Subject: Pressure gauge for our etch and deposition chambers

We build etch and deposition tools and need a heated capacitance diaphragm vacuum gauge to control chamber pressure. It must read absolute pressure whatever the gas, up to 10 Torr (1,333 Pa), as 0 to 10 V. We need 1,500 a year. This is a premium product: a steady reading matters more than price.

The gas carries chlorine, nitrogen trifluoride, oxygen, fine powder and some stray plasma. By-products condense below about 70 °C, so the sensor must stay hotter than that in a room at 15 to 35 °C. Chambers are vented daily, and a purge fault can put 2 bar absolute on the port.

The port is a male 1/2 inch face-seal fitting, 7/8-14 UNF, with a 19.8 x 11.2 x 0.7 mm metal gasket. The gauge brings the female side, 14.2 mm from mouth to sealing bead, and the fitter must be able to lay the gasket on a bare bead. It hangs on this port alone, and people lean on it: allow 150 N sideways on the housing.

Without its cable it must fit a circle of 100 mm and a height of 190 mm, and weigh under 850 g. The supply is 24 V, 15 W at most. Our cable ends in a 15-pin D-sub socket with 4-40 screws 33.3 mm apart. We need to set zero without opening the gauge, and to see when it is up to temperature.

Your maker is a precision turning and vacuum-welding shop. It can pay for two or three plastic moulding tools, not one for every part.

## Design

## What the brief comes down to

The gauge has to measure a movement of hundredths of a millimetre while someone leans on it, gas attacks it and its heater runs. Four cases size it:

- 1,333 Pa must move the diaphragm enough to measure.
- 2 bar absolute must not damage it.
- 150 N at the very top, on the connector's hood, 126 mm above the end of the port fitting, gives 18.9 N m there.
- In a 15 °C room the oven stands 65 K above its surroundings.

I set the oven at 80 °C, 10 K above the condensing point.

## Main choices

| Question | Chosen | Rejected, and why |
|---|---|---|
| Electrodes | Two on one ceramic disc, on the vacuum side | One each side of the diaphragm: half the ceramic would sit in chlorine and powder |
| Diaphragm | 0.05 mm foil, stretched to 130 MPa | Flat unstretched plate: about 0.2 mm thick for the same movement, but its stiffness follows thickness cubed, so 5% in the sheet is 15% in the reading |
| First amplifier | On the capsule, in the oven | On the cool board: 52 mm of screened wire adds about 5 pF, twice the signal |
| Housing support | Clamped to the inlet tube | Bolted to the capsule: every push would strain the electrode gap |
| Insulation | 5 mm foam, body 80 mm | 10 mm foam: body 90 mm, 96.4 mm over its screws. It saves at most 2.4 W at the wall, which the supply does not need |

## A foil that moves 0.02 mm

The foil is free over 40 mm. Its middle rises p·a²/(4·σ·t) = 1,333 × 0.02² / (4 × 130e6 × 50e-6) = 0.02 mm, a fifth of the 0.1 mm gap.

The centre electrode has a radius of 8 mm and the ring electrode runs from 15 to 17 mm. Both have 201 mm², about 18 pF. Under pressure the centre gains about 4.1 pF and the ring 1.4 pF. The circuit compares the two, so a change of gap common to both largely cancels.

Foil, process cover and reference ring are all alloy 625. It resists the gas, and the three grow together, so heating does not change the foil's tension.

## Surviving 2 bar

The foil lands on the disc, which acts as its stop. At the rim it bends over a 20 mm radius on the reference ring: 207,000 × 0.05 / (2 × 20) = 259 MPa, plus 130 MPa tension, makes 389 MPa and a little more for stretch. The cold-rolled foil yields at 900 MPa.

The disc could lift if the gas pushed harder than its spring. The most it can push is 0.2 MPa × 1,075 mm² = 215 N. A three-wave spring, squeezed from 2.5 to 1.9 mm, holds the disc with 320 N. It presses at three points through a lock ring and shim. Below the disc's lip, a lapped shim sets the gap, and a spacer with a 0.8 mm wall gives as ceramic and metal grow unequally.

## Keeping powder and plasma off the foil

Gas leaves the 10.2 mm bore against the solid centre of a trap plate and turns through slots 0.25 mm wide. It then runs outward under a baffle, more than 9 mm along a gap of 0.4 mm, and rises round the baffle's edge. There is no straight path to the foil.

## A vacuum that lasts

The reference side is closed by welds and brazes only. Two pins leave through alumina insulators in Kovar eyelets, since the two expand nearly alike. A getter in its own thin cup takes up residual gas, and a 5 µm screen holds back its dust. The copper pump-out tube is pinched off.

## Hanging everything on one tube

The tube is 12.7 mm outside with a 1.25 mm wall. At the gland, 18.9 N m over a section modulus of 117 mm³ gives about 160 MPa, against a yield of about 414 for annealed alloy 625. Two aluminium floor halves clamp 13 mm of it, under a small collar that keeps them 1 mm off the capsule. They carry oven and housing; the capsule touches neither. Two M5 screws draw the halves together. A push at the hood's top puts 15.8 N m on the clamp, and M4 screws would hold only about 15. At the same stress, 14.2 mm² of thread against 8.78 holds 15 × 14.2 / 8.78 = 24 N m.

The nut is captive behind the gland's collar and cannot pass the base's 13.2 mm hole. A one-piece base would have to go on before the capsule is welded and baked for a day at 250 °C, hotter than its plastic stands for long. So the base is two identical halves from one mould. The nut slides back 26.6 mm, which leaves its mouth 12.4 mm behind the bead.

## Holding 80 °C

A foil heater of 11 W is bonded to an aluminium can round the capsule. The foam wall loses at most 5.1 W, with the full 65 K across the foam; the whole oven is estimated at 9.3 W in air at 10 °C, still to be tested. A heater stuck on would settle 11 / 9.3 × 70 = 83 K above the room, or 118 °C on a warm day, so a resetting cut-out opens at 90 °C.

## Materials and processes at 1,500 a year

| Pieces | Material | Process, and what it asks |
|---|---|---|
| Nut | 316 | Milled flats, turned, thread silvered |
| Gland, board posts, getter cup | 316L | Turned; steps open to an end |
| Tube, covers, rings | Alloy 625 | Turned; sealing and gap-setting faces lapped |
| Diaphragm | Alloy 625 foil | Blanked at 80 mm with a bolting rim, stretched, welded, trimmed to 49 |
| Trap, baffle, shims | Alloy 625 | Laser cut flat; lower shim lapped |
| Disc, insulators | Alumina | Pressed, fired, ground; no undercuts |
| Eyelets, pins | Kovar | Turned; headed from wire |
| Oven floor | 6061-T6 | Milled; round inside corners |
| Can, lid, sleeve, upper cover | 6061-T6 | Turned; the two outer ones powder coated |
| Base halves | PPS-GF40 | Moulded; 0.6° draft. They touch the hot floor |
| Divider | PBT-GF30 | Moulded; 0.6° draft |
| Top plate | 5052-H32 | Laser cut |
| Hood | 304 | Laser cut, folded, polished |
| Insulation | Melamine foam | Cut with a steel-rule die |
| Contact springs, earth leaf | 304 wire, 301 strip | Coiled; laser cut and folded |
| Pump-out tube | Copper | Sawn; pinched off after the bake |
| Boards | FR4 | Etched, parts soldered on |

Bought: wave spring, getter with its spring and screen, heater, thermistor, cut-out, D-sub plug and jack posts, O-ring, grommets, light pipe, trimmer guides, earth tag, standoffs, inserts, washers and screws.

## Order of assembly

1. Braze and leak test the feedthroughs. Braze them, the posts and the pump tube into the reference cover; weld on the getter cup.
2. Slide the nut onto the gland; weld on tube and process cover; tack in trap and baffle.
3. Stretch and weld the foil, trim it, weld on the reference ring.
4. Stack spacer, shim, disc, lock ring, shim and springs. Press the cover down, its pins entering the disc's pockets, and weld.
5. Leak test, bake, activate the getter, pinch off. Fit the amplifier board.
6. Clamp on the oven floor; add can, lid and foam.
7. Fit base halves, sleeve, divider, control board, upper cover, top plate and hood. Calibrate.

## Check against the brief

| Target | Verdict |
|---|---|
| 10 Torr as 0 to 10 V, any gas | To be tested at calibration, and for drift over time; the foil moves 0.02 mm |
| Sensor above 70 °C | To be tested; the can is held at 80 °C |
| Chlorine, NF3, oxygen | Alloy 625 and 316L only, no rubber; life to be tested |
| 2 bar absolute | Met by calculation: 215 N against 320 N, foil about 390 MPa plus a little stretch, against a yield of 900 |
| Daily venting, powder, plasma | To be tested: the foil lands on the disc at every vent, which may shift zero, and powder may clog the trap's slots |
| Port, bare bead | Met: 14.2 mm, nut slides 26.6 mm |
| 150 N sideways | Not yet shown for the whole path. The clamp passes by estimate: pushed at the hood's top, it sees 15.8 N m and holds about 24. Pushed at the top plate it sees 13.1. The M5 screws squeeze the tube harder than M4 would, so its roundness and the clamp's hold are to be tested before release. Still to be worked out: the face seal, with 150 × 0.151 = 22.6 N m at the bead, the gland's weld, the plastic base and the divider |
| 100 mm circle | Met: 86.4 mm over the sleeve's screw heads |
| 190 mm high | Met: 168 mm over the hood's screws |
| 850 g | Met as drawn: 768 g. The boards' parts, not drawn, must stay within the other 82 g; to be weighed |
| 24 V, 15 W | Met: 11.9 W, of which the heater takes 11 |
| D-sub cable | Met: 15-pin plug, jack posts at 33.3 mm |
| Zero from outside, temperature signal | To be tested with the boards, whose parts are not drawn: trimmer openings and a lamp's light pipe in the top plate, a status pin in the plug |
| Two or three moulds | Met: two |
| 1,500 a year | Not shown: a day's bake each needs at least five pump places, to be planned |
| Price | Not costed |

Weak spots that stay open: the gland and lower tube lie outside the oven and run cooler, so deposits can start there. They need a heated jacket, which isn't in the model, or a port heated by the tool; the buyer has to be asked which. The amplifier lives at 80 °C, so its parts must be chosen for that and their life worked out. A fouled capsule is replaced, because trap and foil cannot be flushed; how often the buyer can bear that is also to be asked.

design.py (build123d, millimetres) builds the pieces and their assembly, and ends with product, the parts list, where each made piece names the folder of its shop programs. Its other words: bodies: what moves as one, the first standing still; joins: how the copies of a body hold; joints: a tree, each at 0 in the pose drawn; after: joints that move first; holds_by: the pair that keeps a setting, or hand, or load; stops: copies that meet at the end of a range; order: each copy with the way it comes from, and how far; show: about six seconds of the product at work; stands: false if it is held, hung or bolted down; mounted: what a wall, door or bench holds; along: threaded on before the wire is fixed; in_place: wound, tied or threaded where it sits; yearly: how many are made in a year; spec: the ratings, loads, sizes and flows of such a product; harnesses: wires and cables with their ends, holds and runs, cut to length; fills: oil, gas, sand, potting or vacuum in a vessel, not drawn. Part 1 of 2:

FILE: design.py
"""Heated capacitance diaphragm vacuum gauge: 10 Torr, 80 C, 1/2 inch female face seal."""
from math import asin, cos, degrees, radians, sin, sqrt, tan

from build123d import *


EDGE = 0.3  # chamfer on ends that enter a bore
DRAFT, ROOT = 0.6, 0.6  # mouldings: draft angle, radius at the foot of walls
M3, M3_PITCH, M3_CORE, M3_CLEAR = 3, 0.5, 2.5, 3.4
M5, M5_CORE, M5_CLEAR = 5, 4.2, 5.5
INSERT_D, INSERT_L = 4, 4
LOCK_WASHER_T, WASHER_T = 0.8, 0.5
STANDOFF_L = 17
BOARD_T, BOARD_HOLE = 1.6, 3.2

# Port: 1/2 inch female face seal, 7/8-14 UNF
NUT_AF, NUT_L, NUT_HEX_L, NUT_COLLAR_D, NUT_BACK_BORE = 27, 22.4, 19, 26.5, 15.5
THREAD_D, THREAD_PITCH, THREAD_CORE, THREAD_L = 22.23, 1.814, 20.4, 12.5  # past the thread the plain core centres the 19.8 gasket
SNIFF_D, SNIFF_Z = 2, 15.5  # leak-test holes in two flats
BEAD_Z, BEAD_D, BEAD_H, BEAD_W = 14.2, 14.5, 0.4, 2
HEAD_D, HEAD_L, COLLAR_D, COLLAR_END = 18.8, 3, 20.1, 5.1
NECK_D, GLAND_L, NECK_CHAMFER = 15.2, 24.5, 1
TUBE_D, BORE, SOCKET_D, SOCKET_L = 12.7, 10.2, 12.75, 3
TUBE_Z, TUBE_L = BEAD_Z + GLAND_L - SOCKET_L, 33.3

# Process side of the capsule
CAPSULE_D, FREE_D = 49, 40
PROCESS_H, PROCESS_SOCKET = 6, 2
PROCESS_Z = TUBE_Z + TUBE_L - PROCESS_SOCKET
BAFFLE_D, BAFFLE_T, BAFFLE_GAP, BAFFLE_SEAT = 36, 0.5, 0.4, 4.5
TABS, TAB_W, TAB_D, CHANNEL_D = 6, 2, 39.6, 38
TRAP_D, TRAP_T, TRAP_SEAT_D, PLENUM_D, PLENUM_H = 21.6, 0.3, 22, 19, 0.8
TRAP_SEAT = BAFFLE_SEAT - BAFFLE_GAP - TRAP_T
SLOT_RADII, SLOT_W, SLOT_ARC, SLOTS = (6.5, 7.5, 8.5), 0.25, 50, 6
FOIL_Z, FOIL_T, FOIL_MPA = PROCESS_Z + PROCESS_H, 0.05, 130
FOIL_BLANK_D, GRIP_CIRCLE, GRIP_HOLES = 80, 70, 12  # the blank's rim is bolted into the stretching frame

# Reference side of the capsule
BAKE_C, GETTER_C = 250, 450  # on the pump: the bare capsule, then the getter's cup alone
GAP = 0.1  # foil to electrodes, set by lapping the lower shim to suit; 10 Torr closes it by 0.02 in the middle
RING_Z, RING_H, RING_BORE, LEDGE_H = FOIL_Z + FOIL_T, 13, 45, 2
ROLL_R, ROLL_W = 20, 1.2
STACK_D = 44.8
SPACER_H, SPACER_BORE, SPACER_WALL = 3, 41.6, 0.8
SHIM_D, SHIM_BORE, SHIM_T = 44.6, 38.6, 0.3
DISC_D, LIP_D, LIP_H = 37, STACK_D, 3
DISC_BODY_H = LEDGE_H + SPACER_H + SHIM_T - GAP
DISC_Z, DISC_H = RING_Z + GAP, DISC_BODY_H + LIP_H
CENTRE_R, RING_R_IN, RING_R_OUT = 8, 15, 17  # electrodes of equal area
MOAT_W, MOAT_DEPTH, VIA_D, POCKET_D, POCKET_DEPTH = 0.8, 0.5, 1, 2.8, 3
CONTACTS = [(0, 0), ((RING_R_IN + RING_R_OUT) / 2, 0)]
LOCK_Z, LOCK_H, LOCK_BORE = DISC_Z + DISC_H, 1.5, 36.5
CAP_SPIGOT, CAP_T, CAP_SPIGOT_D = 1, 3.5, 44.9
CAP_Z = RING_Z + RING_H - CAP_SPIGOT
CAP_TOP = CAP_Z + CAP_T
WAVE_Z, WAVE_D, WAVE_T = LOCK_Z + LOCK_H + SHIM_T, 44.5, 1
BRAZE_PLAY = 0.05
EYELET_HOLE, EYELET_BORE, EYELET_RIM_D, EYELET_RIM_BORE, EYELET_RIM_T = 6.5, 4.5, 7.8, 3.5, 1
INSULATOR_L, INSULATOR_BORE = CAP_T, 1.3  # the bore stays as fired
PIN_D, PIN_L, PIN_COLLAR_D, PIN_COLLAR_H, PIN_HOLE = 1.2, 17, 2.7, 0.5, 1.4
PILOT_L, PILOT_POINT = 5.2, 0.2  # the pins run through their springs and 2 into the disc's pockets, which keys the cover to the disc
SPRING_D, SPRING_WIRE, SPRING_FREE = 2.2, 0.25, 8
SPRING_Z, PIN_Z = LOCK_Z - POCKET_DEPTH, CAP_Z - PIN_COLLAR_H
PUMP_AT, PUMP_D, PUMP_WALL, PUMP_SOCKET, PUMP_PORT, PUMP_WINDOW = (9, 14.5), 4, 0.8, 2.6, 2.5, 7.5
PUMP_L, PUMP_TAIL = 20, 80  # the pinch stands clear above posts and pins; the tail leads out of the bake oven to the pump
PINCH_START, PINCH_END, PINCH_W, PINCH_EDGE = PUMP_L - 5, PUMP_L - 1.5, 6.4, 0.2
GETTER_AT, GETTER_D, GETTER_H, GETTER_PORT = (-14, -7), 7.5, 4, 3
GETTER_SPRING_D, GETTER_WIRE, GETTER_SPRING_L = 7, 0.6, 4.2
WELL_D, WELL_DEPTH, SCREEN_D, SCREEN_T = 9.9, 1.2, 9.5, 0.2
CUP_D, CUP_BORE, CUP_H, CUP_DEPTH, CUP_FOOT_D = 8.7, 7.7, 9, GETTER_SPRING_L + GETTER_H, WELL_D - 0.1
CUP_Z = CAP_TOP - WELL_DEPTH + SCREEN_T
POST_D, POST_H, POST_HOLE, POST_FOOT, POST_THREAD, POST_DRILL = 5.8, 10, 4, 1.5, 5.5, 7
POSTS = [(19 * cos(radians(a)), 19 * sin(radians(a))) for a in (30, 150, 270)]
FRONT_D, FRONT_Z = 48, CAP_TOP + POST_H

# Housing
BODY_D = 80
BASE_Z, BASE_T, BASE_D, BASE_ROUND, BASE_SEAM = 49, 3, 79.6, 2, 0.2
SLEEVE_Z, SLEEVE_H, SLEEVE_BORE = BASE_Z + BASE_T, 64.5, 77
SCREW_INSET, SCREW_ANGLES = 4.5, (-45, 45, 135, 225)
SEAT_D, SEAT_L = 77.3, 9  # bored in both ends of the sleeve
SKIRT_D, SKIRT_H, SKIRT_WALL, LUG_W, LUG_DEPTH = SEAT_D - 0.2, SEAT_L - 0.5, 2.2, 8, 4.4
INSERT_R = SKIRT_D / 2  # proud of the drafted skirt: the screws clamp the sleeve on brass
STEM_HOLE, PILLAR_D = 13.2, 7.5
DIVIDER_Z, DIVIDER_T, DIVIDER_D = SLEEVE_Z + SLEEVE_H, 2.5, 79.6
RIM_D, RIM_H, BOSS_D = 74.6, 4.5, 7.6
SHELF_D, SHELF_H, O_RING_BORE, O_RING_CORD = 77, 2, 74, 1.5
DIVIDER_TOP, COVER_GAP = DIVIDER_Z + DIVIDER_T, 0.5  # the seam takes up the scatter of the columns
COVER_Z, COVER_H, COVER_BORE, COVER_ROUND = DIVIDER_TOP + COVER_GAP, 26.5, 75, 1.2
MOUTH_D, MOUTH_L, CONE_END = 78, 0.9, 5  # the cone squeezes the O-ring 20%, which lifts the cover against the top plate
KEY_W, KEY_PLAY = 3, 0.2  # at the rear
REBATE_D, REBATE_H = 77.3, 1
PLATE_Z, PLATE_T, PLATE_D = COVER_Z + COVER_H - REBATE_H, 2, 76.8
TOP = PLATE_Z + PLATE_T
PLATE_SCREWS = [(16.5, -29), (16.5, 29)]

# Oven
FOAM_T = 5
FLOOR_Z, FLOOR_T, FLOOR_RIM, FLOOR_SLIT = SLEEVE_Z + FOAM_T, 9, 1.5, 0.6
HUB_D, HUB_H = 31, 4
STOP_D, STOP_H, STOP_Z = 13.8, 0.8, FLOOR_Z + FLOOR_T - TUBE_Z  # collar on the inlet tube that keeps the floor off the capsule
CAN_D, CAN_BORE, CAN_SPIGOT_D = 65, 60, 59.6
END_D = 64.6
LID_T, LID_SPIGOT = 3.2, 1.2
LID_TOP = DIVIDER_Z - FOAM_T
CAN_Z = FLOOR_Z + FLOOR_RIM
CAN_H = LID_TOP - LID_T + LID_SPIGOT - CAN_Z
CLAMP_X, CLAMP_H, CLAMP_SEAT, CLAMP_THREAD, CLAMP_DRILL = 11, (FLOOR_T - HUB_H) / 2, 8, 8.5, 10.5
NOTCH_W, NOTCH_R, NOTCH_TOP = 14, 2.6, CLAMP_H + 4.5
BOLT_R, BOLT_ANGLE = 27, 54
BASE_SCREWS = [(i * BOLT_R * cos(radians(BOLT_ANGLE)), j * BOLT_R * sin(radians(BOLT_ANGLE))) for i in (1, -1) for j in (1, -1)]
TIE_SCREWS, TIE_LEAD_IN = [(BOLT_R, 0), (-BOLT_R, 0)], 4.4
FLOOR_TAPS = [(y, x) for x, y in BASE_SCREWS + TIE_SCREWS if x > 0]  # a floor half is fitted a quarter turn round
HEATER_Z, HEATER_H, HEATER_T, SENSOR_Z, SENSOR_H = 62, 24, 0.3, 88, 6
LEAD_ARC, FUSE_ARC, THERMISTOR_ARC = 18, 24, 14  # both lie under the foam, their leads toward its lead window
FUSE_ANGLE, THERMISTOR_ANGLE = (LEAD_ARC + FUSE_ARC) / 2, -(LEAD_ARC + THERMISTOR_ARC) / 2
WRAP_Z, WRAP_H, WRAP_ARC = SLEEVE_Z + SEAT_L, 46.5, 358
WINDOWS = [(0, LEAD_ARC, WRAP_Z + WRAP_H - HEATER_Z - HEATER_H), (180, 14, 14)]  # in the wrap, for leads and earth leaf: angle, arc, height
LEAF_W, LEAF_T, LEAF_BEND, LEAF_FOOT, LEAF_TIP, LEAF_ANGLES, LEAF_FREE = 6, 0.3, 1.2, 5, 2.5, (70, 45), 5
LEAF_LEG = (sqrt(SLEEVE_BORE ** 2 - LEAF_W ** 2) / 2 - BOLT_R - LEAF_FOOT - LEAF_BEND - LEAF_T) / cos(radians(LEAF_ANGLES[0]))
TAG_REACH, TAG_H, TAG_ANGLE = 6, 4, -60
PAD_D, PAD_BORE, PAD_NOTCH = 64, 39, 9
WIRE_AT, WIRE_HOLE = (0, 16), 9
GROMMET_HOLE, GROMMET_D, GROMMET_BORE, GROMMET_LIP = 11, 14, 8, 1.2
LEAD_SLOT_X, LEAD_SLOT = 30.3, (6.5, 18, 1.5)  # passes the oven plug, 15.8 x 4.5

# Connector: D-sub size A, 15 pins (IEC 60807-3)
JACK_PITCH, PIN_PITCH, ROW_PITCH = 33.3, 2.77, 2.84
JACK_D, JACK_THREAD, JACK_HOLE, JACK_AF, JACK_STUD = 2.84, 0.635, 3.1, 4.75, 6.35  # 4-40 UNC
CLINCH_D, CLINCH_END = 4.8, 3.8  # the plug's own nuts
SHELL_W, SHELL_H, FLANGE_T, CUP_END = 26.1, 9.2, 0.8, 7.5
HOOD_X, HOOD_W, HOOD_L, HOOD_T, HOOD_BEND, HOOD_GAP = -23, 18, 42, 0.8, 0.8, 0.2
HOOD_LIFT = 0.3  # the hood sits on its standoffs, just clear of the plate
HOOD_Z, HOOD_H, PLUG_H = TOP + HOOD_LIFT, STANDOFF_L + HOOD_T - HOOD_LIFT, 9
TENON_W, TENON_L, TENON_PITCH, TENON_PLAY, MORTISE_W = 5, 2.1, 25, 0.3, 1.8  # hold the foot of the plug's wall in the top plate
TENONS = [(HOOD_X - (HOOD_W - HOOD_T) / 2, side * TENON_PITCH / 2) for side in (-1, 1)]
CUTOUT = (SHELL_W + 0.6, SHELL_H + 0.6, 3.3)
HOOD_SCREWS = [(-20.5, side * JACK_PITCH / 2) for side in (-1, 1)]
COLUMNS = PLATE_SCREWS + HOOD_SCREWS

# Control board and what the top plate has over it
CONTROL_D, CONTROL_FLAT, CONTROL_Z = 74, 28, PLATE_Z - STANDOFF_L - BOARD_T
TRIMMERS, TRIMMER_HOLE = [(x, -26) for x in (-10, -1, 8)], 4.2  # zero, span, linearity
GUIDE_D, GUIDE_BORE, GUIDE_L = 4, 2.7, 12
LAMP_AT, LAMP_D, LAMP_HOLE = (13, 18), 3, 3.2
PLUG_SOCKET, SENSOR_SOCKET, OVEN_SOCKET = (-29, 0), (0, 27.5), (21, 0)
CABLE_AT, CABLE_SPAN = (-22.3, 0), 9  # the oval grommet passes the plug lead's housing, 13.8 x 4.5


def section(*corners):
    """Half section of a round piece, from (diameter, height) corners."""
    with BuildSketch(Plane.XZ) as sketch:
        Polygon(*[(d / 2, z) for d, z in corners], align=None)
    return sketch.sketch


def ring(outer, bore, height, z=0):
    return section((bore, z), (outer, z), (outer, z + height), (bore, z + height))


def skirt(outer, z, height):
    """Drafted wall of a moulding, standing on z (hanging from it, if height is negative)."""
    lean, inner = 2 * abs(height) * tan(radians(DRAFT)), outer - 2 * SKIRT_WALL
    return section((inner, z), (outer, z), (outer - lean, z + height), (inner + lean, z + height))


def rims(part, *places):
    """The circular edges at (diameter, height)."""
    return [e for e in part.edges().filter_by(GeomType.CIRCLE)
            if any(abs(2 * e.radius - d) + abs(e.arc_center.Z - z) < 1e-3 for d, z in places)]


def floor_at(part, z):
    """The largest flat face at a height."""
    return part.faces().filter_by(Plane.XY).filter_by_position(Axis.Z, z - 0.01, z + 0.01).sort_by(SortBy.AREA)[-1]


def at(points, z):
    return [Pos(x, y, z) for x, y in points]


def radial(angle, r, z):
    """A place on a round wall, its z axis pointing outward."""
    return Rot(0, 0, angle) * Pos(r, 0, z) * Rot(0, 90, 0)


def d_shape(width, height, radius):
    """Outline of a D-sub shell, with its sides at 10 degrees."""
    with BuildSketch() as sketch:
        Trapezoid(width + 2 * radius * (tan(radians(50)) - 1), height, 80, rotation=180)
        fillet(sketch.vertices(), radius)
    return sketch.sketch


def lugs(z, angles):
    """Feet of the thickenings in a skirt that take the inserts."""
    with BuildSketch(Plane.XY.offset(z)) as sketch:
        with Locations(*[Rot(0, 0, a) * Pos(SKIRT_D / 2 - LUG_DEPTH, 0) for a in angles]):
            Rectangle(LUG_DEPTH - SKIRT_WALL / 2, LUG_W, align=(Align.MIN, Align.CENTER))
    return sketch.sketch


def make_nut():
    cone_d = 32
    drop = (cone_d - NUT_COLLAR_D) / 2 * tan(radians(30))
    shoulder = BEAD_Z + COLLAR_END
    with BuildPart() as nut:
        revolve(section((THREAD_D, 0), (NUT_COLLAR_D, 0), (cone_d, drop), (cone_d, NUT_HEX_L - drop),
                        (NUT_COLLAR_D, NUT_HEX_L), (NUT_COLLAR_D, NUT_L), (NUT_BACK_BORE, NUT_L),
                        (NUT_BACK_BORE, shoulder), (THREAD_CORE, shoulder), (THREAD_CORE, THREAD_L), (THREAD_D, THREAD_L)))
        chamfer(rims(nut, (NUT_COLLAR_D, NUT_L), (NUT_BACK_BORE, NUT_L), (NUT_BACK_BORE, shoulder), (THREAD_D, 0)), EDGE)
        with BuildSketch():
            RegularPolygon(NUT_AF / 2, 6, major_radius=False, rotation=30)
        extrude(amount=NUT_L, mode=Mode.INTERSECT)
        with BuildSketch(Plane.YZ), Locations((0, SNIFF_Z)):
            Circle(SNIFF_D / 2)
        extrude(amount=NUT_AF, both=True, mode=Mode.SUBTRACT)
    return nut.part


def make_gland():
    floor = GLAND_L - SOCKET_L
    with BuildPart() as gland:
        revolve(section((BORE, BEAD_H), (HEAD_D, BEAD_H), (HEAD_D, HEAD_L), (COLLAR_D, HEAD_L), (COLLAR_D, COLLAR_END),
                        (NECK_D, COLLAR_END), (NECK_D, GLAND_L - 1.5 * NECK_CHAMFER), (NECK_D - 2 * NECK_CHAMFER, GLAND_L),
                        (SOCKET_D, GLAND_L), (SOCKET_D, floor), (BORE, floor)))
        with BuildSketch(Plane.XZ):  # sealing bead
            with BuildLine():
                crown = ThreePointArc(((BEAD_D - BEAD_W) / 2, BEAD_H), (BEAD_D / 2, 0), ((BEAD_D + BEAD_W) / 2, BEAD_H))
                Line(crown @ 1, crown @ 0)
            make_face()
        revolve()
    return gland.part


def make_inlet_tube():
    with BuildPart() as tube:
        revolve(ring(TUBE_D, BORE, TUBE_L))
        revolve(ring(STOP_D, BORE, STOP_H, STOP_Z))
        chamfer(rims(tube, (TUBE_D, 0), (TUBE_D, TUBE_L)), EDGE)
    return tube.part


def make_process_cover():
    channel, plenum = BAFFLE_SEAT - BAFFLE_GAP, TRAP_SEAT - PLENUM_H
    with BuildPart() as cover:
        revolve(section((SOCKET_D, 0), (CAPSULE_D, 0), (CAPSULE_D, PROCESS_H),
                        (FREE_D, PROCESS_H), (FREE_D, BAFFLE_SEAT), (CHANNEL_D, BAFFLE_SEAT), (CHANNEL_D, channel),
                        (TRAP_SEAT_D, channel), (TRAP_SEAT_D, TRAP_SEAT), (PLENUM_D, TRAP_SEAT), (PLENUM_D, plenum),
                        (BORE, plenum), (BORE, PROCESS_SOCKET), (SOCKET_D, PROCESS_SOCKET)))
    return cover.part


def make_particle_trap():
    with BuildPart() as trap:
        with BuildSketch():
            Circle(TRAP_D / 2)
            for r in SLOT_RADII:
                with BuildLine(mode=Mode.PRIVATE):
                    middle = CenterArc((0, 0), r, -SLOT_ARC / 2, SLOT_ARC)
                with PolarLocations(0, SLOTS):
                    SlotArc(middle, SLOT_W, mode=Mode.SUBTRACT)
        extrude(amount=TRAP_T)
    return trap.part


def make_baffle():
    with BuildPart() as baffle:
        with BuildSketch():
            Circle(BAFFLE_D / 2)
            with PolarLocations(BAFFLE_D / 2, TABS):
                Rectangle(TAB_D - BAFFLE_D, TAB_W)
        extrude(amount=BAFFLE_T)
    return baffle.part


def make_diaphragm():
    """Drawn as stretched, welded and trimmed."""
    with BuildPart() as foil:
        with BuildSketch():
            Circle(CAPSULE_D / 2)
        extrude(amount=FOIL_T)
    return foil.part


def make_reference_ring():
    bore = FREE_D - 2 * ROLL_W
    with BuildPart() as housing:
        revolve(section((bore, 0), (CAPSULE_D, 0), (CAPSULE_D, RING_H), (RING_BORE, RING_H), (RING_BORE, LEDGE_H), (bore, LEDGE_H)))
        with BuildSketch(Plane.XZ):
            with BuildLine():
                roll = JernArc((FREE_D / 2, 0), (-1, 0), ROLL_R, -degrees(asin(ROLL_W / ROLL_R)))
                Polyline(roll @ 1, (bore / 2, 0), roll @ 0)
            make_face()
        revolve(mode=Mode.SUBTRACT)
    return housing.part


def make_spacer_ring():
    with BuildPart() as spacer:  # the thin wall gives as ceramic and metal grow unequally
        revolve(ring(SPACER_BORE + 2 * SPACER_WALL, SPACER_BORE, SPACER_H))
        revolve(ring(STACK_D, SPACER_BORE, SPACER_WALL))
        chamfer(rims(spacer, (STACK_D, 0)), EDGE)
    return spacer.part


def make_shim():
    with BuildPart() as shim:
        revolve(ring(SHIM_D, SHIM_BORE, SHIM_T))
    return shim.part


def make_electrode_disc(stock=0):
    """Moats part the face into centre electrode, bare land, ring electrode and guard. Metallised holes lead from the
    electrodes to the spring pockets; the guard runs up to the lip, where the shim earths it."""
    with BuildPart() as disc:
        revolve(section((0, -stock), (DISC_D + 2 * stock, -stock), (DISC_D + 2 * stock, DISC_BODY_H - stock),
                        (LIP_D + 2 * stock, DISC_BODY_H - stock), (LIP_D + 2 * stock, DISC_H + stock), (0, DISC_H + stock)))
        for r in (CENTRE_R, RING_R_IN - MOAT_W, RING_R_OUT):
            revolve(ring(2 * (r + MOAT_W), 2 * r, MOAT_DEPTH + stock, -stock), mode=Mode.SUBTRACT)
        with Locations(at(CONTACTS, DISC_H + stock)):
            CounterBoreHole(VIA_D / 2, POCKET_D / 2, POCKET_DEPTH + stock)
    return disc.part


def make_lock_ring():
    with BuildPart() as lock:
        revolve(ring(STACK_D, LOCK_BORE, LOCK_H))
    return lock.part


def make_reference_cover():
    with BuildPart() as cover:
        revolve(section((0, 0), (CAP_SPIGOT_D, 0), (CAP_SPIGOT_D, CAP_SPIGOT), (CAPSULE_D, CAP_SPIGOT), (CAPSULE_D, CAP_T), (0, CAP_T)))
        chamfer(rims(cover, (CAP_SPIGOT_D, 0)), EDGE)
        with Locations(at(CONTACTS, CAP_T)):
            Hole(EYELET_HOLE / 2)
        with Locations(at(POSTS, CAP_T)):
            Hole(POST_HOLE / 2, POST_FOOT + EDGE)
        with Locations((*PUMP_AT, CAP_T)):
            CounterBoreHole(PUMP_PORT / 2, PUMP_D / 2 + BRAZE_PLAY, PUMP_SOCKET)
        with Locations((*GETTER_AT, CAP_T)):
            CounterBoreHole(GETTER_PORT / 2, WELL_D / 2, WELL_DEPTH)
    return cover.part


def make_eyelet():
    with BuildPart() as eyelet:
        revolve(ring(EYELET_HOLE - BRAZE_PLAY, EYELET_BORE, CAP_T))
        revolve(ring(EYELET_RIM_D, EYELET_RIM_BORE, EYELET_RIM_T, CAP_T))  # also the insulator's stop
        chamfer(rims(eyelet, (EYELET_HOLE - BRAZE_PLAY, 0)), EDGE)
    return eyelet.part


def make_insulator(stock=0):
    with BuildPart() as bush:
        revolve(ring(EYELET_BORE - BRAZE_PLAY + 2 * stock, INSULATOR_BORE, INSULATOR_L))
        chamfer(bush.edges().filter_by(GeomType.CIRCLE).group_by(SortBy.RADIUS)[-1], EDGE + stock)
    return bush.part


def make_feedthrough_pin():
    with BuildPart() as pin:
        revolve(ring(PIN_D, 0, PILOT_L + PIN_L, -PILOT_L))
        revolve(ring(PIN_COLLAR_D, 0, PIN_COLLAR_H))
        chamfer(rims(pin, (PIN_D, -PILOT_L)), PILOT_POINT)
    return pin.part


def make_contact_spring():
    with BuildPart() as spring:
        revolve(ring(SPRING_D, SPRING_D - 2 * SPRING_WIRE, PIN_Z - SPRING_Z))
    return spring.part


def make_pump_tube():
    """Drawn as pinched off: the jaws thin both walls to a cold-welded edge, where the tail parts."""
    with BuildPart() as tube:
        with BuildSketch(Plane.XY, Plane.XY.offset(PINCH_START)):
            Circle(PUMP_D / 2)
        for z, thickness in ((PINCH_END, 2 * PUMP_WALL), (PUMP_L, PINCH_EDGE)):
            with BuildSketch(Plane.XY.offset(z)):
                Ellipse(PINCH_W / 2, thickness / 2)
        loft(ruled=True)
        with BuildSketch(Plane.XY, Plane.XY.offset(PINCH_START)):
            Circle(PUMP_D / 2 - PUMP_WALL)
        with BuildSketch(Plane.XY.offset(PINCH_END)):
            Ellipse(PUMP_D / 2, 0.05)
        loft(ruled=True, mode=Mode.SUBTRACT)
    return tube.part


def make_getter_cup():
    with BuildPart() as cup:  # the thin wall keeps the heat of activation from the cover
        revolve(section((CUP_BORE, 0), (CUP_D, 0), (CUP_D, CUP_H), (0, CUP_H), (0, CUP_DEPTH), (CUP_BORE, CUP_DEPTH)))
        revolve(ring(CUP_FOOT_D, CUP_BORE, WELL_DEPTH - SCREEN_T))
    return cup.part


def make_getter_spring():
    with BuildPart() as spring:  # holds the pellet against the cup's end
        revolve(ring(GETTER_SPRING_D, GETTER_SPRING_D - 2 * GETTER_WIRE, GETTER_SPRING_L))
    return spring.part


def make_board_post():
    foot_d = POST_HOLE - BRAZE_PLAY
    with BuildPart() as post:
        revolve(section((0, -POST_FOOT), (foot_d, -POST_FOOT), (foot_d, 0), (POST_D, 0), (POST_D, POST_H), (0, POST_H)))
        with Locations((0, 0, POST_H)):
            CounterBoreHole(M3_CORE / 2, M3 / 2, POST_THREAD, POST_DRILL)
    return post.part


def make_front_end_board():
    with BuildPart() as board:
        with BuildSketch():
            Circle(FRONT_D / 2)
            with Locations(POSTS):
                Circle(BOARD_HOLE / 2, mode=Mode.SUBTRACT)
            with Locations(CONTACTS):
                Circle(PIN_HOLE / 2, mode=Mode.SUBTRACT)
            with Locations(PUMP_AT):
                Circle(PUMP_WINDOW / 2, mode=Mode.SUBTRACT)
        extrude(amount=BOARD_T)
    return board.part


def make_oven_floor_half():
    """Two of these are drawn together on the inlet tube and carry oven and housing; the capsule stands free of both."""
    with BuildPart() as half:
        revolve(section((TUBE_D, 0), (END_D, 0), (END_D, FLOOR_RIM), (CAN_SPIGOT_D, FLOOR_RIM), (CAN_SPIGOT_D, FLOOR_T), (TUBE_D, FLOOR_T)))
        revolve(ring(HUB_D, TUBE_D, HUB_H, -HUB_H))
        split(bisect_by=Plane.ZX.offset(FLOOR_SLIT / 2))
        with BuildSketch(Plane.XY.offset(-HUB_H)), Locations((CLAMP_X, CLAMP_SEAT)):  # room for the clamp screw's head
            RectangleRounded(NOTCH_W, END_D / 2, NOTCH_R, align=(Align.CENTER, Align.MIN))
        extrude(amount=HUB_H + NOTCH_TOP, mode=Mode.SUBTRACT)
        with Locations(at(FLOOR_TAPS, FLOOR_T)):
            Hole(M3 / 2)
        with Locations((0, BOLT_R, FLOOR_T)):
            CounterSinkHole(M3 / 2, TIE_LEAD_IN / 2, counter_sink_angle=90)
        with Locations(Plane.XZ.offset(-FLOOR_SLIT / 2)):
            with Locations((CLAMP_X, CLAMP_H)):
                Hole(M5_CLEAR / 2, CLAMP_SEAT)
            with Locations((-CLAMP_X, CLAMP_H)):
                CounterBoreHole(M5_CORE / 2, M5 / 2, CLAMP_THREAD, CLAMP_DRILL)
    return half.part


def make_oven_can():
    with BuildPart() as can:
        revolve(ring(CAN_D, CAN_BORE, CAN_H))
        chamfer(rims(can, (CAN_BORE, 0), (CAN_BORE, CAN_H)), EDGE)
    return can.part


def make_oven_lid():
    with BuildPart() as lid:
        revolve(section((0, 0), (CAN_SPIGOT_D, 0), (CAN_SPIGOT_D, LID_SPIGOT), (END_D, LID_SPIGOT), (END_D, LID_T), (0, LID_T)))
        chamfer(rims(lid, (CAN_SPIGOT_D, 0)), EDGE)
        with Locations(at(TIE_SCREWS, LID_T)):
            Hole(M3_CLEAR / 2)
        with Locations((*WIRE_AT, LID_T)):
            Hole(GROMMET_HOLE / 2)
    return lid.part


def make_earth_leaf():
    """Earths the sleeve, which rides down its slope and bends it in by LEAF_FREE degrees."""
    with BuildPart() as leaf:
        with BuildSketch(Plane.XZ):
            with BuildLine():
                run = Line((-LEAF_W / 2, LEAF_T / 2), (LEAF_FOOT, LEAF_T / 2))
                for angle, length in zip(LEAF_ANGLES, (LEAF_LEG, LEAF_TIP)):
                    bend = JernArc(run @ 1, run % 1, LEAF_BEND + LEAF_T / 2, -angle)
                    run = Line(bend @ 1, bend @ 1 + (bend % 1) * length)
            trace(line_width=LEAF_T)
        extrude(amount=LEAF_W / 2, both=True)
        Hole(BOARD_HOLE / 2)
    return leaf.part


def make_foam_wrap():
    bore = CAN_D + 2 * HEATER_T
    with BuildPart() as wrap:
        revolve(ring(bore + 2 * FOAM_T, bore, WRAP_H).rotate(Axis.Z, -WRAP_ARC / 2), revolution_arc=WRAP_ARC)
        for angle, arc, height in WINDOWS:
            revolve(ring(BODY_D, CAN_D, height, WRAP_H - height).rotate(Axis.Z, angle - arc / 2), revolution_arc=arc, mode=Mode.SUBTRACT)
    return wrap.part


def make_floor_pad():
    with BuildPart() as pad:  # its hole passes over the nut and clears the clamp screws' heads
        with BuildSketch():
            Circle(PAD_D / 2)
            Circle(PAD_BORE / 2, mode=Mode.SUBTRACT)
            for x, y in BASE_SCREWS:
                SlotCenterPoint((1.5 * x, 1.5 * y), (x, y), PAD_NOTCH, mode=Mode.SUBTRACT)
        extrude(amount=FOAM_T)
    return pad.part


def make_lid_pad():
    with BuildPart() as pad:
        with BuildSketch():
            Circle(PAD_D / 2)
            SlotCenterPoint((0, PAD_D / 2), WIRE_AT, GROMMET_D, mode=Mode.SUBTRACT)
            for x, y in TIE_SCREWS:
                SlotCenterPoint((1.5 * x, 1.5 * y), (x, y), PAD_NOTCH, mode=Mode.SUBTRACT)
        extrude(amount=FOAM_T)
    return pad.part


def make_base_half():
    """The base is split because the captive nut can't pass through it."""
    with BuildPart() as half:
        revolve(ring(BASE_D, STEM_HOLE, BASE_T))
        fillet(rims(half, (BASE_D, 0)), BASE_ROUND)
        revolve(skirt(SKIRT_D, BASE_T, SKIRT_H))
        extrude(lugs(BASE_T, SCREW_ANGLES[:2]), SKIRT_H, taper=DRAFT)
        with BuildSketch(Plane.XY.offset(BASE_T)), Locations(BASE_SCREWS[:2]):
            Circle(PILLAR_D / 2)
        extrude(amount=FOAM_T, taper=DRAFT)
        fillet([e for e in floor_at(half, BASE_T).edges() if e not in rims(half, (STEM_HOLE, BASE_T))], ROOT)
        split(bisect_by=Plane((BASE_SEAM / 2, 0, BASE_T), z_dir=(1, 0, -tan(radians(DRAFT)))))
        split(bisect_by=Plane.YZ.offset(BASE_SEAM / 2))
        with Locations(at(BASE_SCREWS[:2], 0)):
            Hole(M3_CLEAR / 2)
        with Locations([radial(a, SKIRT_D / 2, BASE_T + SCREW_INSET) for a in SCREW_ANGLES[:2]]):
            Hole(INSERT_D / 2, LUG_DEPTH + 1)
    return half.part


def make_sleeve():
    run_out = SEAT_L + 1
    with BuildPart() as sleeve:
        revolve(section((SEAT_D, 0), (BODY_D, 0), (BODY_D, SLEEVE_H), (SEAT_D, SLEEVE_H), (SEAT_D, SLEEVE_H - SEAT_L),
                        (SLEEVE_BORE, SLEEVE_H - run_out), (SLEEVE_BORE, run_out), (SEAT_D, SEAT_L)))
        chamfer(rims(sleeve, (SEAT_D, 0), (SEAT_D, SLEEVE_H)), EDGE)
        with Locations([radial(a, BODY_D / 2, z) for z in (SCREW_INSET, SLEEVE_H - SCREW_INSET) for a in SCREW_ANGLES]):
            Hole(M3_CLEAR / 2, BODY_D - SLEEVE_BORE)
    return sleeve.part


def make_divider():
    boss_h = CONTROL_Z - DIVIDER_TOP
    with BuildPart() as divider:
        with BuildSketch():
            Circle(DIVIDER_D / 2)
        extrude(amount=DIVIDER_T)
        revolve(skirt(SKIRT_D, 0, -SKIRT_H))
        revolve(skirt(RIM_D, DIVIDER_T, RIM_H))
        extrude(lugs(0, SCREW_ANGLES), -SKIRT_H, taper=DRAFT)
        with BuildSketch(Plane.XY.offset(DIVIDER_T)), Locations(COLUMNS):
            Circle(BOSS_D / 2)
        extrude(amount=boss_h, taper=DRAFT)
        for z in (0, DIVIDER_T):
            fillet(floor_at(divider, z).edges(), ROOT)
        revolve(ring(SHELF_D, RIM_D - SKIRT_WALL, SHELF_H, DIVIDER_T))
        with BuildSketch(Plane.XY.offset(DIVIDER_T)), Locations((0, RIM_D / 2)):  # key for the cover
            Rectangle(KEY_W - KEY_PLAY, (DIVIDER_D - RIM_D - KEY_PLAY) / 2, align=(Align.CENTER, Align.MIN))
        extrude(amount=SHELF_H)
        with BuildSketch():
            with Locations(WIRE_AT):
                Circle(WIRE_HOLE / 2)
            with Locations((LEAD_SLOT_X, 0)):
                RectangleRounded(*LEAD_SLOT)
        extrude(amount=DIVIDER_T, mode=Mode.SUBTRACT)
        with Locations(at(COLUMNS, DIVIDER_T + boss_h)):
            Hole(INSERT_D / 2, boss_h)
        with Locations([radial(a, SKIRT_D / 2, -SCREW_INSET) for a in SCREW_ANGLES]):
            Hole(INSERT_D / 2, LUG_DEPTH + 1)
    return divider.part


def make_control_board():
    with BuildPart() as board:
        with BuildSketch():
            Circle(CONTROL_D / 2)
            split(bisect_by=Plane.YZ.offset(CONTROL_FLAT), keep=Keep.BOTTOM)
            with Locations(COLUMNS):
                Circle(BOARD_HOLE / 2, mode=Mode.SUBTRACT)
            with Locations(WIRE_AT):
                Circle(WIRE_HOLE / 2, mode=Mode.SUBTRACT)
        extrude(amount=BOARD_T)
    return board.part


def make_upper_cover():
    with BuildPart() as cover:
        revolve(section((MOUTH_D, 0), (BODY_D, 0), (BODY_D, COVER_H), (COVER_BORE, COVER_H), (COVER_BORE, CONE_END), (MOUTH_D, MOUTH_L)))
        with Locations((0, 0, COVER_H)):
            Hole(REBATE_D / 2, REBATE_H)
        fillet(rims(cover, (BODY_D, COVER_H)), COVER_ROUND)
        chamfer(rims(cover, (BODY_D, 0)), EDGE / 2)
        with BuildSketch():
            Rectangle(KEY_W, BODY_D, align=(Align.CENTER, Align.MIN))
        extrude(amount=SHELF_H, mode=Mode.SUBTRACT)
    return cover.part


def make_top_plate():
    with BuildPart() as plate:
        with BuildSketch():
            Circle(PLATE_D / 2)
            with Locations(COLUMNS):
                Circle(M3_CLEAR / 2, mode=Mode.SUBTRACT)
            with Locations(TRIMMERS):
                Circle(TRIMMER_HOLE / 2, mode=Mode.SUBTRACT)
            with Locations(LAMP_AT):
                Circle(LAMP_HOLE / 2, mode=Mode.SUBTRACT)
            with Locations(CABLE_AT):
                SlotCenterToCenter(CABLE_SPAN, GROMMET_HOLE, 90, mode=Mode.SUBTRACT)
            with Locations([(x - HOOD_T / 2 - TENON_PLAY, y) for x, y in TENONS]):
                Rectangle(MORTISE_W, TENON_W + 2 * TENON_PLAY, align=(Align.MIN, Align.CENTER), mode=Mode.SUBTRACT)
        extrude(amount=PLATE_T)
    return plate.part


def channel(width, plane):
    """Section of the hood's sheet, folded down at both sides."""
    with BuildSketch(plane) as sketch:
        RectangleRounded(width, 2 * HOOD_H, HOOD_BEND + HOOD_T)
        RectangleRounded(width - 2 * HOOD_T, 2 * (HOOD_H - HOOD_T), HOOD_BEND, mode=Mode.SUBTRACT)
        split(bisect_by=Plane.ZX)
    return sketch.sketch


def make_hood():
    bend = HOOD_BEND + HOOD_T
    with BuildPart() as hood:
        extrude(channel(HOOD_W, Plane.XZ), HOOD_L / 2 - bend, both=True)
        extrude(channel(HOOD_L, Plane.YZ), HOOD_W / 2 - bend, both=True)
        with BuildSketch():  # under the corner reliefs the long walls close over the short ones
            with GridLocations(HOOD_W - HOOD_T, 0, 2, 1):
                Rectangle(HOOD_T, HOOD_L)
            with GridLocations(0, HOOD_L - HOOD_T, 1, 2):
                Rectangle(HOOD_W - 2 * (HOOD_T + HOOD_GAP), HOOD_T)
        extrude(amount=HOOD_H - bend)
        with BuildSketch(), Locations([(x - HOOD_X, y) for x, y in TENONS]):
            Rectangle(HOOD_T, TENON_W)
        extrude(amount=-TENON_L)
        with BuildSketch(Plane.YZ), Locations((0, PLUG_H)):
            add(d_shape(*CUTOUT))
            with GridLocations(JACK_PITCH, 0, 2, 1):
                Circle(JACK_HOLE / 2)
        extrude(amount=-HOOD_W, mode=Mode.SUBTRACT)
        with Locations([(x - HOOD_X, y, HOOD_H) for x, y in HOOD_SCREWS]):
            Hole(M3_CLEAR / 2)
    return hood.part


# Bought parts

def make_plug():
    """The flange's front is at z = 0; the pins point along +z."""
    shell, mouth = d_shape(SHELL_W, SHELL_H, 3), d_shape(SHELL_W - 0.8, SHELL_H - 0.8, 2.6)
    with BuildPart() as plug:
        with BuildSketch():
            RectangleRounded(39.2, 12.5, 1)
        extrude(amount=-FLANGE_T)
        with GridLocations(JACK_PITCH, 0, 2, 1):
            Cylinder(CLINCH_D / 2, CLINCH_END, align=(Align.CENTER, Align.CENTER, Align.MAX))
            Hole(JACK_D / 2)
        extrude(shell, 6)
        extrude(mouth, 6, mode=Mode.SUBTRACT)
        extrude(mouth, -4.5)
        with BuildSketch(Plane.XY.offset(-CUP_END)), Locations([plug_pin(n) for n in range(1, 16)]):
            Circle(0.5)
        extrude(amount=CUP_END + 5.3)
    return plug.part


def plug_pin(n):
    return ((n - 4.5) * PIN_PITCH, ROW_PITCH / 2) if n <= 8 else ((n - 12) * PIN_PITCH, -ROW_PITCH / 2)


def make_hex_post(across, length, thread, stud, depth):
    with BuildPart() as post:
        with BuildSketch():
            RegularPolygon(across / 2, 6, major_radius=False)
        extrude(amount=length)
        revolve(section((0, 0), (2 * across, 0), (2 * across, length - across / 2), (across - 0.2, length), (0, length)), mode=Mode.INTERSECT)
        revolve(ring(thread, 0, stud, -stud))
        with Locations((0, 0, length)):
            Hole(thread / 2, depth)
    return post.part


def make_earth_tag():
    with BuildPart() as tag:
        with BuildSketch(Plane.XZ):
            Rectangle(TAG_REACH, LEAF_T, align=Align.MIN)
            with Locations((TAG_REACH, TAG_H / 2)):
                Rectangle(LEAF_T, TAG_H)
        extrude(amount=1.25, both=True)
        revolve(ring(6.4, 0, LEAF_T))
        Hole(BOARD_HOLE / 2)
    return tag.part


def make_o_ring():
    with BuildPart() as o_ring:
        Torus((O_RING_BORE + O_RING_CORD) / 2, O_RING_CORD / 2)
    return o_ring.part


def make_trimmer_guide():
    with BuildPart() as guide:
        revolve(ring(GUIDE_D, GUIDE_BORE, GUIDE_L, -GUIDE_L))
        revolve(ring(6, GUIDE_BORE, 0.8))
    return guide.part


def make_pan_screw(length):
    with BuildPart() as screw:
        revolve(section((0, -length), (M3, -length), (M3, 0), (5.6, 0), (5.6, 2.4), (0, 2.4)))
        fillet(rims(screw, (5.6, 2.4)), 1.3)
        chamfer(rims(screw, (M3, -length)), EDGE)
        for turn in (0, 90):  # cross recess
            with BuildSketch(Plane.XZ.rotated((0, 0, turn))):
                Polygon((-1.6, 2.4), (-0.5, 0.7), (0.5, 0.7), (1.6, 2.4), align=None)
            extrude(amount=0.35, both=True, mode=Mode.SUBTRACT)
    return screw.part


def make_cap_screw(d, length, head, key):
    with BuildPart() as screw:
        revolve(section((0, -length), (d, -length), (d, 0), (head, 0), (head, d), (0, d)))
        with BuildSketch(Plane.XY.offset(d)):
            RegularPolygon(key / 2, 6, major_radius=False)
        extrude(amount=-d / 2, mode=Mode.SUBTRACT)
    return screw.part


def make_plain(outer, bore, height, z=0):
    """Washers, inserts, and the getter's pellet and screen."""
    with BuildPart() as plain:
        revolve(ring(outer, bore, height, z))
    return plain.part


def make_lock_washer():
    with BuildPart() as washer:
        revolve(ring(6.2, 3.1, LOCK_WASHER_T), revolution_arc=352)
    return washer.part


def make_wave_spring():
    rise = CAP_Z - WAVE_Z - WAVE_T
    inner, outer = (Edge.make_spline([(d / 2 * cos(radians(a)), d / 2 * sin(radians(a)), rise * sin(radians(1.5 * a)) ** 2)
                                      for a in range(0, 360, 10)], periodic=True, parameters=list(range(37))) for d in (LOCK_BORE, WAVE_D))
    with BuildPart() as spring:
        add(Solid.extrude(Face.make_surface_from_curves(inner, outer), (0, 0, WAVE_T)))
    return spring.part


def make_patch(thickness, height, arc, z=0):
    """A part that is bonded to the can's wall, about +x."""
    with BuildPart() as patch:
        revolve(ring(CAN_D + 2 * thickness, CAN_D, height, z).rotate(Axis.Z, -arc / 2), revolution_arc=arc)
    return patch.part


def make_heater():
    with BuildPart() as heater:
        add(make_patch(HEATER_T, HEATER_H, 350))
        add(make_patch(2, 5, 12, HEATER_H - 5))  # cover of the lead joints
    return heater.part


def make_grommet(panel, span=0):
    """span draws it out to an oval along y."""
    whole = panel + 2 * GROMMET_LIP
    with BuildPart() as grommet:
        for d, z, height, mode in ((GROMMET_D, -GROMMET_LIP, GROMMET_LIP, Mode.ADD), (GROMMET_HOLE, 0, panel, Mode.ADD),
                                   (GROMMET_D, panel, GROMMET_LIP, Mode.ADD), (GROMMET_BORE, -GROMMET_LIP, whole, Mode.SUBTRACT)):
            with BuildSketch(Plane.XY.offset(z)):
                SlotCenterToCenter(span, d, 90) if span else Circle(d / 2)
            extrude(amount=height, mode=mode)
    return grommet.part


def make_light_pipe():
    with BuildPart() as pipe:
        revolve(section((0, -17), (LAMP_D, -17), (LAMP_D, 0), (4, 0), (4, 0.8), (0, 0.8)))
        fillet(rims(pipe, (4, 0.8)), 0.6)
    return pipe.part

# Where the fasteners bear
PLUG = Pos(HOOD_X - HOOD_W / 2 + HOOD_T, 0, HOOD_Z + PLUG_H) * Plane(origin=(0, 0, 0), x_dir=(0, -1, 0), z_dir=(-1, 0, 0)).location
JACKS = [PLUG * Pos(side * JACK_PITCH / 2, 0) for side in (1, -1)]
ROWS = (SLEEVE_Z + SCREW_INSET, DIVIDER_Z - SCREW_INSET)
SCREW_SEATS = ([radial(a, BODY_D / 2, z) for z in ROWS for a in SCREW_ANGLES] + at(POSTS, FRONT_Z + BOARD_T)
               + at(PLATE_SCREWS, TOP) + at(HOOD_SCREWS, HOOD_Z + HOOD_H))
BASE_SEATS = [place * Rot(180, 0, 0) for place in at(BASE_SCREWS, BASE_Z - WASHER_T)]
TIE_SEATS = at(TIE_SCREWS, LID_TOP + LEAF_T)
TAG = Pos(*TIE_SCREWS[0], LID_TOP) * Rot(0, 0, TAG_ANGLE)
COLUMN_SEATS = at(COLUMNS, CONTROL_Z + BOARD_T) + at(HOOD_SCREWS, TOP)
FLOOR_HALVES = [Pos(0, 0, FLOOR_Z) * Rot(0, 0, a) for a in (-90, 90)]
CLAMP_SEATS = [place * Pos(CLAMP_X, CLAMP_SEAT, CLAMP_H) * Rot(-90, 0, 0) for place in FLOOR_HALVES]
ON_WASHER = Pos(0, 0, LOCK_WASHER_T)

if __name__ == "__main__":
    shim, eyelet, insulator, pin = make_shim(), make_eyelet(), make_insulator(), make_feedthrough_pin()
    spring, post, floor_half, base_half = make_contact_spring(), make_board_post(), make_oven_floor_half(), make_base_half()
    screw, base_screw = make_pan_screw(6), make_pan_screw(16)
    clamp_screw, tie_screw = make_cap_screw(M5, 16, 8.5, 4), make_cap_screw(M3, 55, 5.5, 2.5)
    lock_washer, washer, guide = make_lock_washer(), make_plain(7, 3.2, WASHER_T), make_trimmer_guide()
    insert = make_plain(INSERT_D, M3, INSERT_L, -INSERT_L)
    standoff, jack_post = make_hex_post(5, STANDOFF_L, M3, 6, 7), make_hex_post(JACK_AF, 6, JACK_D, JACK_STUD, 4.8)
    assembly = Compound(children=[
        Pos(0, 0, BEAD_Z) * make_gland(),  # Gland-1
        Location() * make_nut(),  # Nut-1
        Pos(0, 0, TUBE_Z) * make_inlet_tube(),  # Inlet tube-1
        Pos(0, 0, PROCESS_Z) * make_process_cover(),  # Process cover-1
        Pos(0, 0, PROCESS_Z + TRAP_SEAT) * make_particle_trap(),  # Particle trap-1
        Pos(0, 0, PROCESS_Z + BAFFLE_SEAT) * make_baffle(),  # Baffle-1
        Pos(0, 0, FOIL_Z) * make_diaphragm(),  # Diaphragm-1
        Pos(0, 0, RING_Z) * make_reference_ring(),  # Reference ring-1
        Pos(0, 0, RING_Z + LEDGE_H) * make_spacer_ring(),  # Spacer ring-1
        Pos(0, 0, RING_Z + LEDGE_H + SPACER_H) * shim,  # Shim-1
        Pos(0, 0, DISC_Z) * make_electrode_disc(),  # Electrode disc-1
        Pos(0, 0, LOCK_Z) * make_lock_ring(),  # Lock ring-1
        Pos(0, 0, LOCK_Z + LOCK_H) * shim,  # Shim-2
        Pos(0, 0, WAVE_Z) * make_wave_spring(),  # Wave spring-1
        *[place * spring for place in at(CONTACTS, SPRING_Z)],  # Contact spring
        Pos(0, 0, CAP_Z) * make_reference_cover(),  # Reference cover-1
        *[place * eyelet for place in at(CONTACTS, CAP_Z)],  # Eyelet
        *[place * insulator for place in at(CONTACTS, CAP_Z)],  # Insulator
        *[place * pin for place in at(CONTACTS, PIN_Z)],  # Feedthrough pin
        *[place * post for place in at(POSTS, CAP_TOP)],  # Board post
        Pos(*PUMP_AT, CAP_TOP - PUMP_SOCKET) * Rot(0, 0, 90) * make_pump_tube(),  # Pump tube-1
        Pos(*GETTER_AT, CUP_Z - SCREEN_T) * make_plain(SCREEN_D, 0, SCREEN_T),  # Getter screen-1
        Pos(*GETTER_AT, CUP_Z) * make_getter_spring(),  # Getter spring-1
        Pos(*GETTER_AT, CUP_Z + GETTER_SPRING_L) * make_plain(GETTER_D, 0, GETTER_H),  # Getter-1
        Pos(*GETTER_AT, CUP_Z) * make_getter_cup(),  # Getter cup-1
        Pos(0, 0, FRONT_Z) * make_front_end_board(),  # Front end board-1
        *[place * floor_half for place in FLOOR_HALVES],  # Oven floor half
        *[place * clamp_screw for place in CLAMP_SEATS],  # Clamp screw
        Pos(0, 0, CAN_Z) * make_oven_can(),  # Oven can-1
        Pos(0, 0, HEATER_Z) * make_heater(),  # Heater-1
        Pos(0, 0, SENSOR_Z) * Rot(0, 0, FUSE_ANGLE) * make_patch(2.4, SENSOR_H, FUSE_ARC),  # Thermal fuse-1
        Pos(0, 0, SENSOR_Z) * Rot(0, 0, THERMISTOR_ANGLE) * make_patch(2, SENSOR_H, THERMISTOR_ARC),  # Thermistor-1
        Pos(0, 0, LID_TOP - LID_T) * make_oven_lid(),  # Oven lid-1
        Pos(*WIRE_AT, LID_TOP - LID_T) * make_grommet(LID_T),  # Grommet-1
        TAG * make_earth_tag(),  # Earth tag-1
        Pos(*TIE_SCREWS[1], LID_TOP) * Rot(0, 0, 180) * make_earth_leaf(),  # Earth leaf-1
        *[place * ON_WASHER * tie_screw for place in TIE_SEATS],  # Tie screw
        Pos(0, 0, SLEEVE_Z) * make_floor_pad(),  # Floor pad-1
        Pos(0, 0, WRAP_Z) * make_foam_wrap(),  # Foam wrap-1
        Pos(0, 0, LID_TOP) * make_lid_pad(),  # Lid pad-1
        *[Pos(0, 0, BASE_Z) * Rot(0, 0, a) * base_half for a in (0, 180)],  # Base half
        Pos(0, 0, SLEEVE_Z) * make_sleeve(),  # Sleeve-1
        Pos(0, 0, DIVIDER_Z) * make_divider(),  # Divider-1
        *[radial(a, INSERT_R, z) * insert for z in ROWS for a in SCREW_ANGLES],  # Insert
        *[place * insert for place in at(COLUMNS, CONTROL_Z)],  # Insert
        Pos(0, 0, CONTROL_Z) * make_control_board(),  # Control board-1
        *[place * standoff for place in COLUMN_SEATS],  # Standoff
        Pos(0, 0, DIVIDER_TOP + SHELF_H + O_RING_CORD / 2) * make_o_ring(),  # O-ring-1
        Pos(0, 0, COVER_Z) * make_upper_cover(),  # Upper cover-1
        Pos(0, 0, PLATE_Z) * make_top_plate(),  # Top plate-1
        Pos(*LAMP_AT, TOP) * make_light_pipe(),  # Light pipe-1
        Pos(*CABLE_AT, PLATE_Z) * make_grommet(PLATE_T, CABLE_SPAN),  # Plate grommet-1
        *[place * guide for place in at(TRIMMERS, TOP)],  # Trimmer guide
        Pos(HOOD_X, 0, HOOD_Z) * make_hood(),  # Hood-1
        PLUG * make_plug(),  # Plug-1
        *[place * Pos(0, 0, HOOD_T) * jack_post for place in JACKS],  # Jack post
        *[place * Pos(0, 0, -WASHER_T) * washer for place in BASE_SEATS],  # Washer
        *[place * lock_washer for place in SCREW_SEATS + BASE_SEATS + TIE_SEATS],  # Lock washer
        *[place * ON_WASHER * screw for place in SCREW_SEATS],  # Screw
        *[place * ON_WASHER * base_screw for place in BASE_SEATS],  # Base screw
    ])


def made(name, material, finish, **more):
    return {name: {"folder": name.lower().replace(" ", "_"), "material": material, "finish": finish, **more}}


def thread(male, d, pitch, z0, z1, x=0):
    return {"male": male, "d": d, "pitch": pitch, "from": [x, 0, z0], "to": [x, 0, z1]}


def copies(name, first, last):
    return [f"{name}-{n}" for n in range(first, last + 1)]


def outward(angle, r=1, z=0):
    return [r * cos(radians(angle)), r * sin(radians(angle)), z]


def put(*names, way=(0, 0, 1), travel=30):
    return {"put": list(names), "from": list(way), "travel": travel}


def screw_row(first):
    """Four washers and screws round the sleeve."""
    return [put(f"{name}-{n}", way=outward(a)) for n, a in enumerate(SCREW_ANGLES, first) for name in ("Lock washer", "Screw")]


def leads(copy, angle, z, out, row):
    """The two leads of a part on the can's wall."""
    return {"on": copy, "by": "lead", "at": outward(angle, CAN_D / 2 + 1.2, z), "out": out, "row": row, "pitch": 1.6}


def cup(n):
    """The end of a solder cup of the plug."""
    return list((PLUG * Pos(*plug_pin(n), -CUP_END)).position)


UP, DOWN = [0, 0, 1], [0, 0, -1]
NUT_TRAVEL = BASE_Z - NUT_L
ALLOY, STEEL, ALUMINIUM, BRIGHT = "nickel alloy 625", "stainless steel 316L", "aluminium 6061-T6", "stainless steel"
WETTED = ["Gland-1", "Inlet tube-1", "Process cover-1", "Particle trap-1", "Baffle-1", "Diaphragm-1"]
SEALED_IN = ([f"{name}-1" for name in ("Reference ring", "Spacer ring", "Electrode disc", "Lock ring", "Wave spring", "Reference cover",
                                       "Pump tube", "Getter", "Getter cup", "Getter spring", "Getter screen")]
             + [copy for name in ("Shim", "Contact spring", "Eyelet", "Insulator", "Feedthrough pin") for copy in copies(name, 1, 2)])

product = {
    "name": "Heated capacitance diaphragm vacuum gauge",
    "yearly": 1500,
    "pieces": {
        **made("Gland", STEEL, "#77736c stainless steel"),
        **made("Nut", "stainless steel 316", "#b3a57f stainless steel",  # silvered inside
               threads=[thread(False, THREAD_D, THREAD_PITCH, 0, THREAD_L)]),
        **made("Inlet tube", ALLOY, BRIGHT),
        **made("Process cover", ALLOY, BRIGHT),
        **made("Particle trap", ALLOY, BRIGHT),
        **made("Baffle", ALLOY, BRIGHT),
        **made("Diaphragm", ALLOY, BRIGHT, flexible=True),  # cold-rolled foil that yields at 900 MPa or more
        **made("Reference ring", ALLOY, BRIGHT),
        **made("Spacer ring", ALLOY, BRIGHT),
        **made("Shim", ALLOY, BRIGHT),
        **made("Electrode disc", "ceramic Al2O3", "white ceramic"),
        **made("Lock ring", ALLOY, BRIGHT),
        **made("Contact spring", "stainless steel 304", BRIGHT),
        **made("Reference cover", ALLOY, BRIGHT),
        **made("Eyelet", "nickel alloy Kovar", BRIGHT),
        **made("Insulator", "ceramic Al2O3", "white ceramic"),
        **made("Feedthrough pin", "nickel alloy Kovar", BRIGHT),
        **made("Board post", STEEL, BRIGHT),
        **made("Pump tube", "copper OFHC", "copper", set=True),
        **made("Getter cup", STEEL, BRIGHT),
        **made("Front end board", "FR4", "green plastic"),
        **made("Oven floor half", ALUMINIUM, "aluminium"),
        **made("Oven can", ALUMINIUM, "aluminium"),
        **made("Oven lid", ALUMINIUM, "aluminium"),
        **made("Earth leaf", "stainless spring steel 301", "nickel", flexible=True),
        **made("Floor pad", "foam", "white foam"),  # all three are melamine foam, 0.038 W/m K
        **made("Foam wrap", "foam", "white foam"),
        **made("Lid pad", "foam", "white foam"),
        **made("Base half", "PPS-GF40", "#c4b896 plastic"),
        **made("Sleeve", ALUMINIUM, "#3f6cba paint"),
        **made("Divider", "PBT-GF30", "#bcbdc0 plastic"),
        **made("Control board", "FR4", "green plastic"),
        **made("Upper cover", ALUMINIUM, "#4468c4 paint"),
        **made("Top plate", "aluminium 5052-H32", "aluminium"),
        **made("Hood", "stainless steel 304", "polished stainless steel"),
        "Wave spring": {"bought": "wave spring washer 44.5 x 36.5 x 1, 3 waves, free height 2.5, 320 N at 1.9, alloy X-750, spring temper, aged",
                        "material": ALLOY, "finish": BRIGHT},  # made to order; 850 MPa in X-750 that yields at 1300
        "Getter": {"bought": "sintered Zr-V-Fe getter pellet 7.5 x 4", "finish": "dark grey steel", "grams": 0.9},
        "Getter spring": {"bought": "compression spring 7 x 0.6, 3 active coils, free length 6.5, 1.6 N/mm, alloy X-750", "material": ALLOY, "finish": BRIGHT},
        "Getter screen": {"bought": "sintered 316L wire mesh filter disc 9.5 x 0.2, 5 um", "material": STEEL, "finish": BRIGHT},
        "Heater": {"bought": "polyimide foil heater 24 V 11 W, 24 x 198, self-adhesive, with leads",
                   "material": "polyimide", "finish": "#b5651d plastic", "grams": 3},  # made to order; the oven loses 9.3 W in air at 10 C
        "Thermal fuse": {"bought": "resettable thermal fuse (bimetal cut-out) 90 C +-3, 2 A, with insulated leads",
                         "finish": "black plastic", "grams": 0.5},
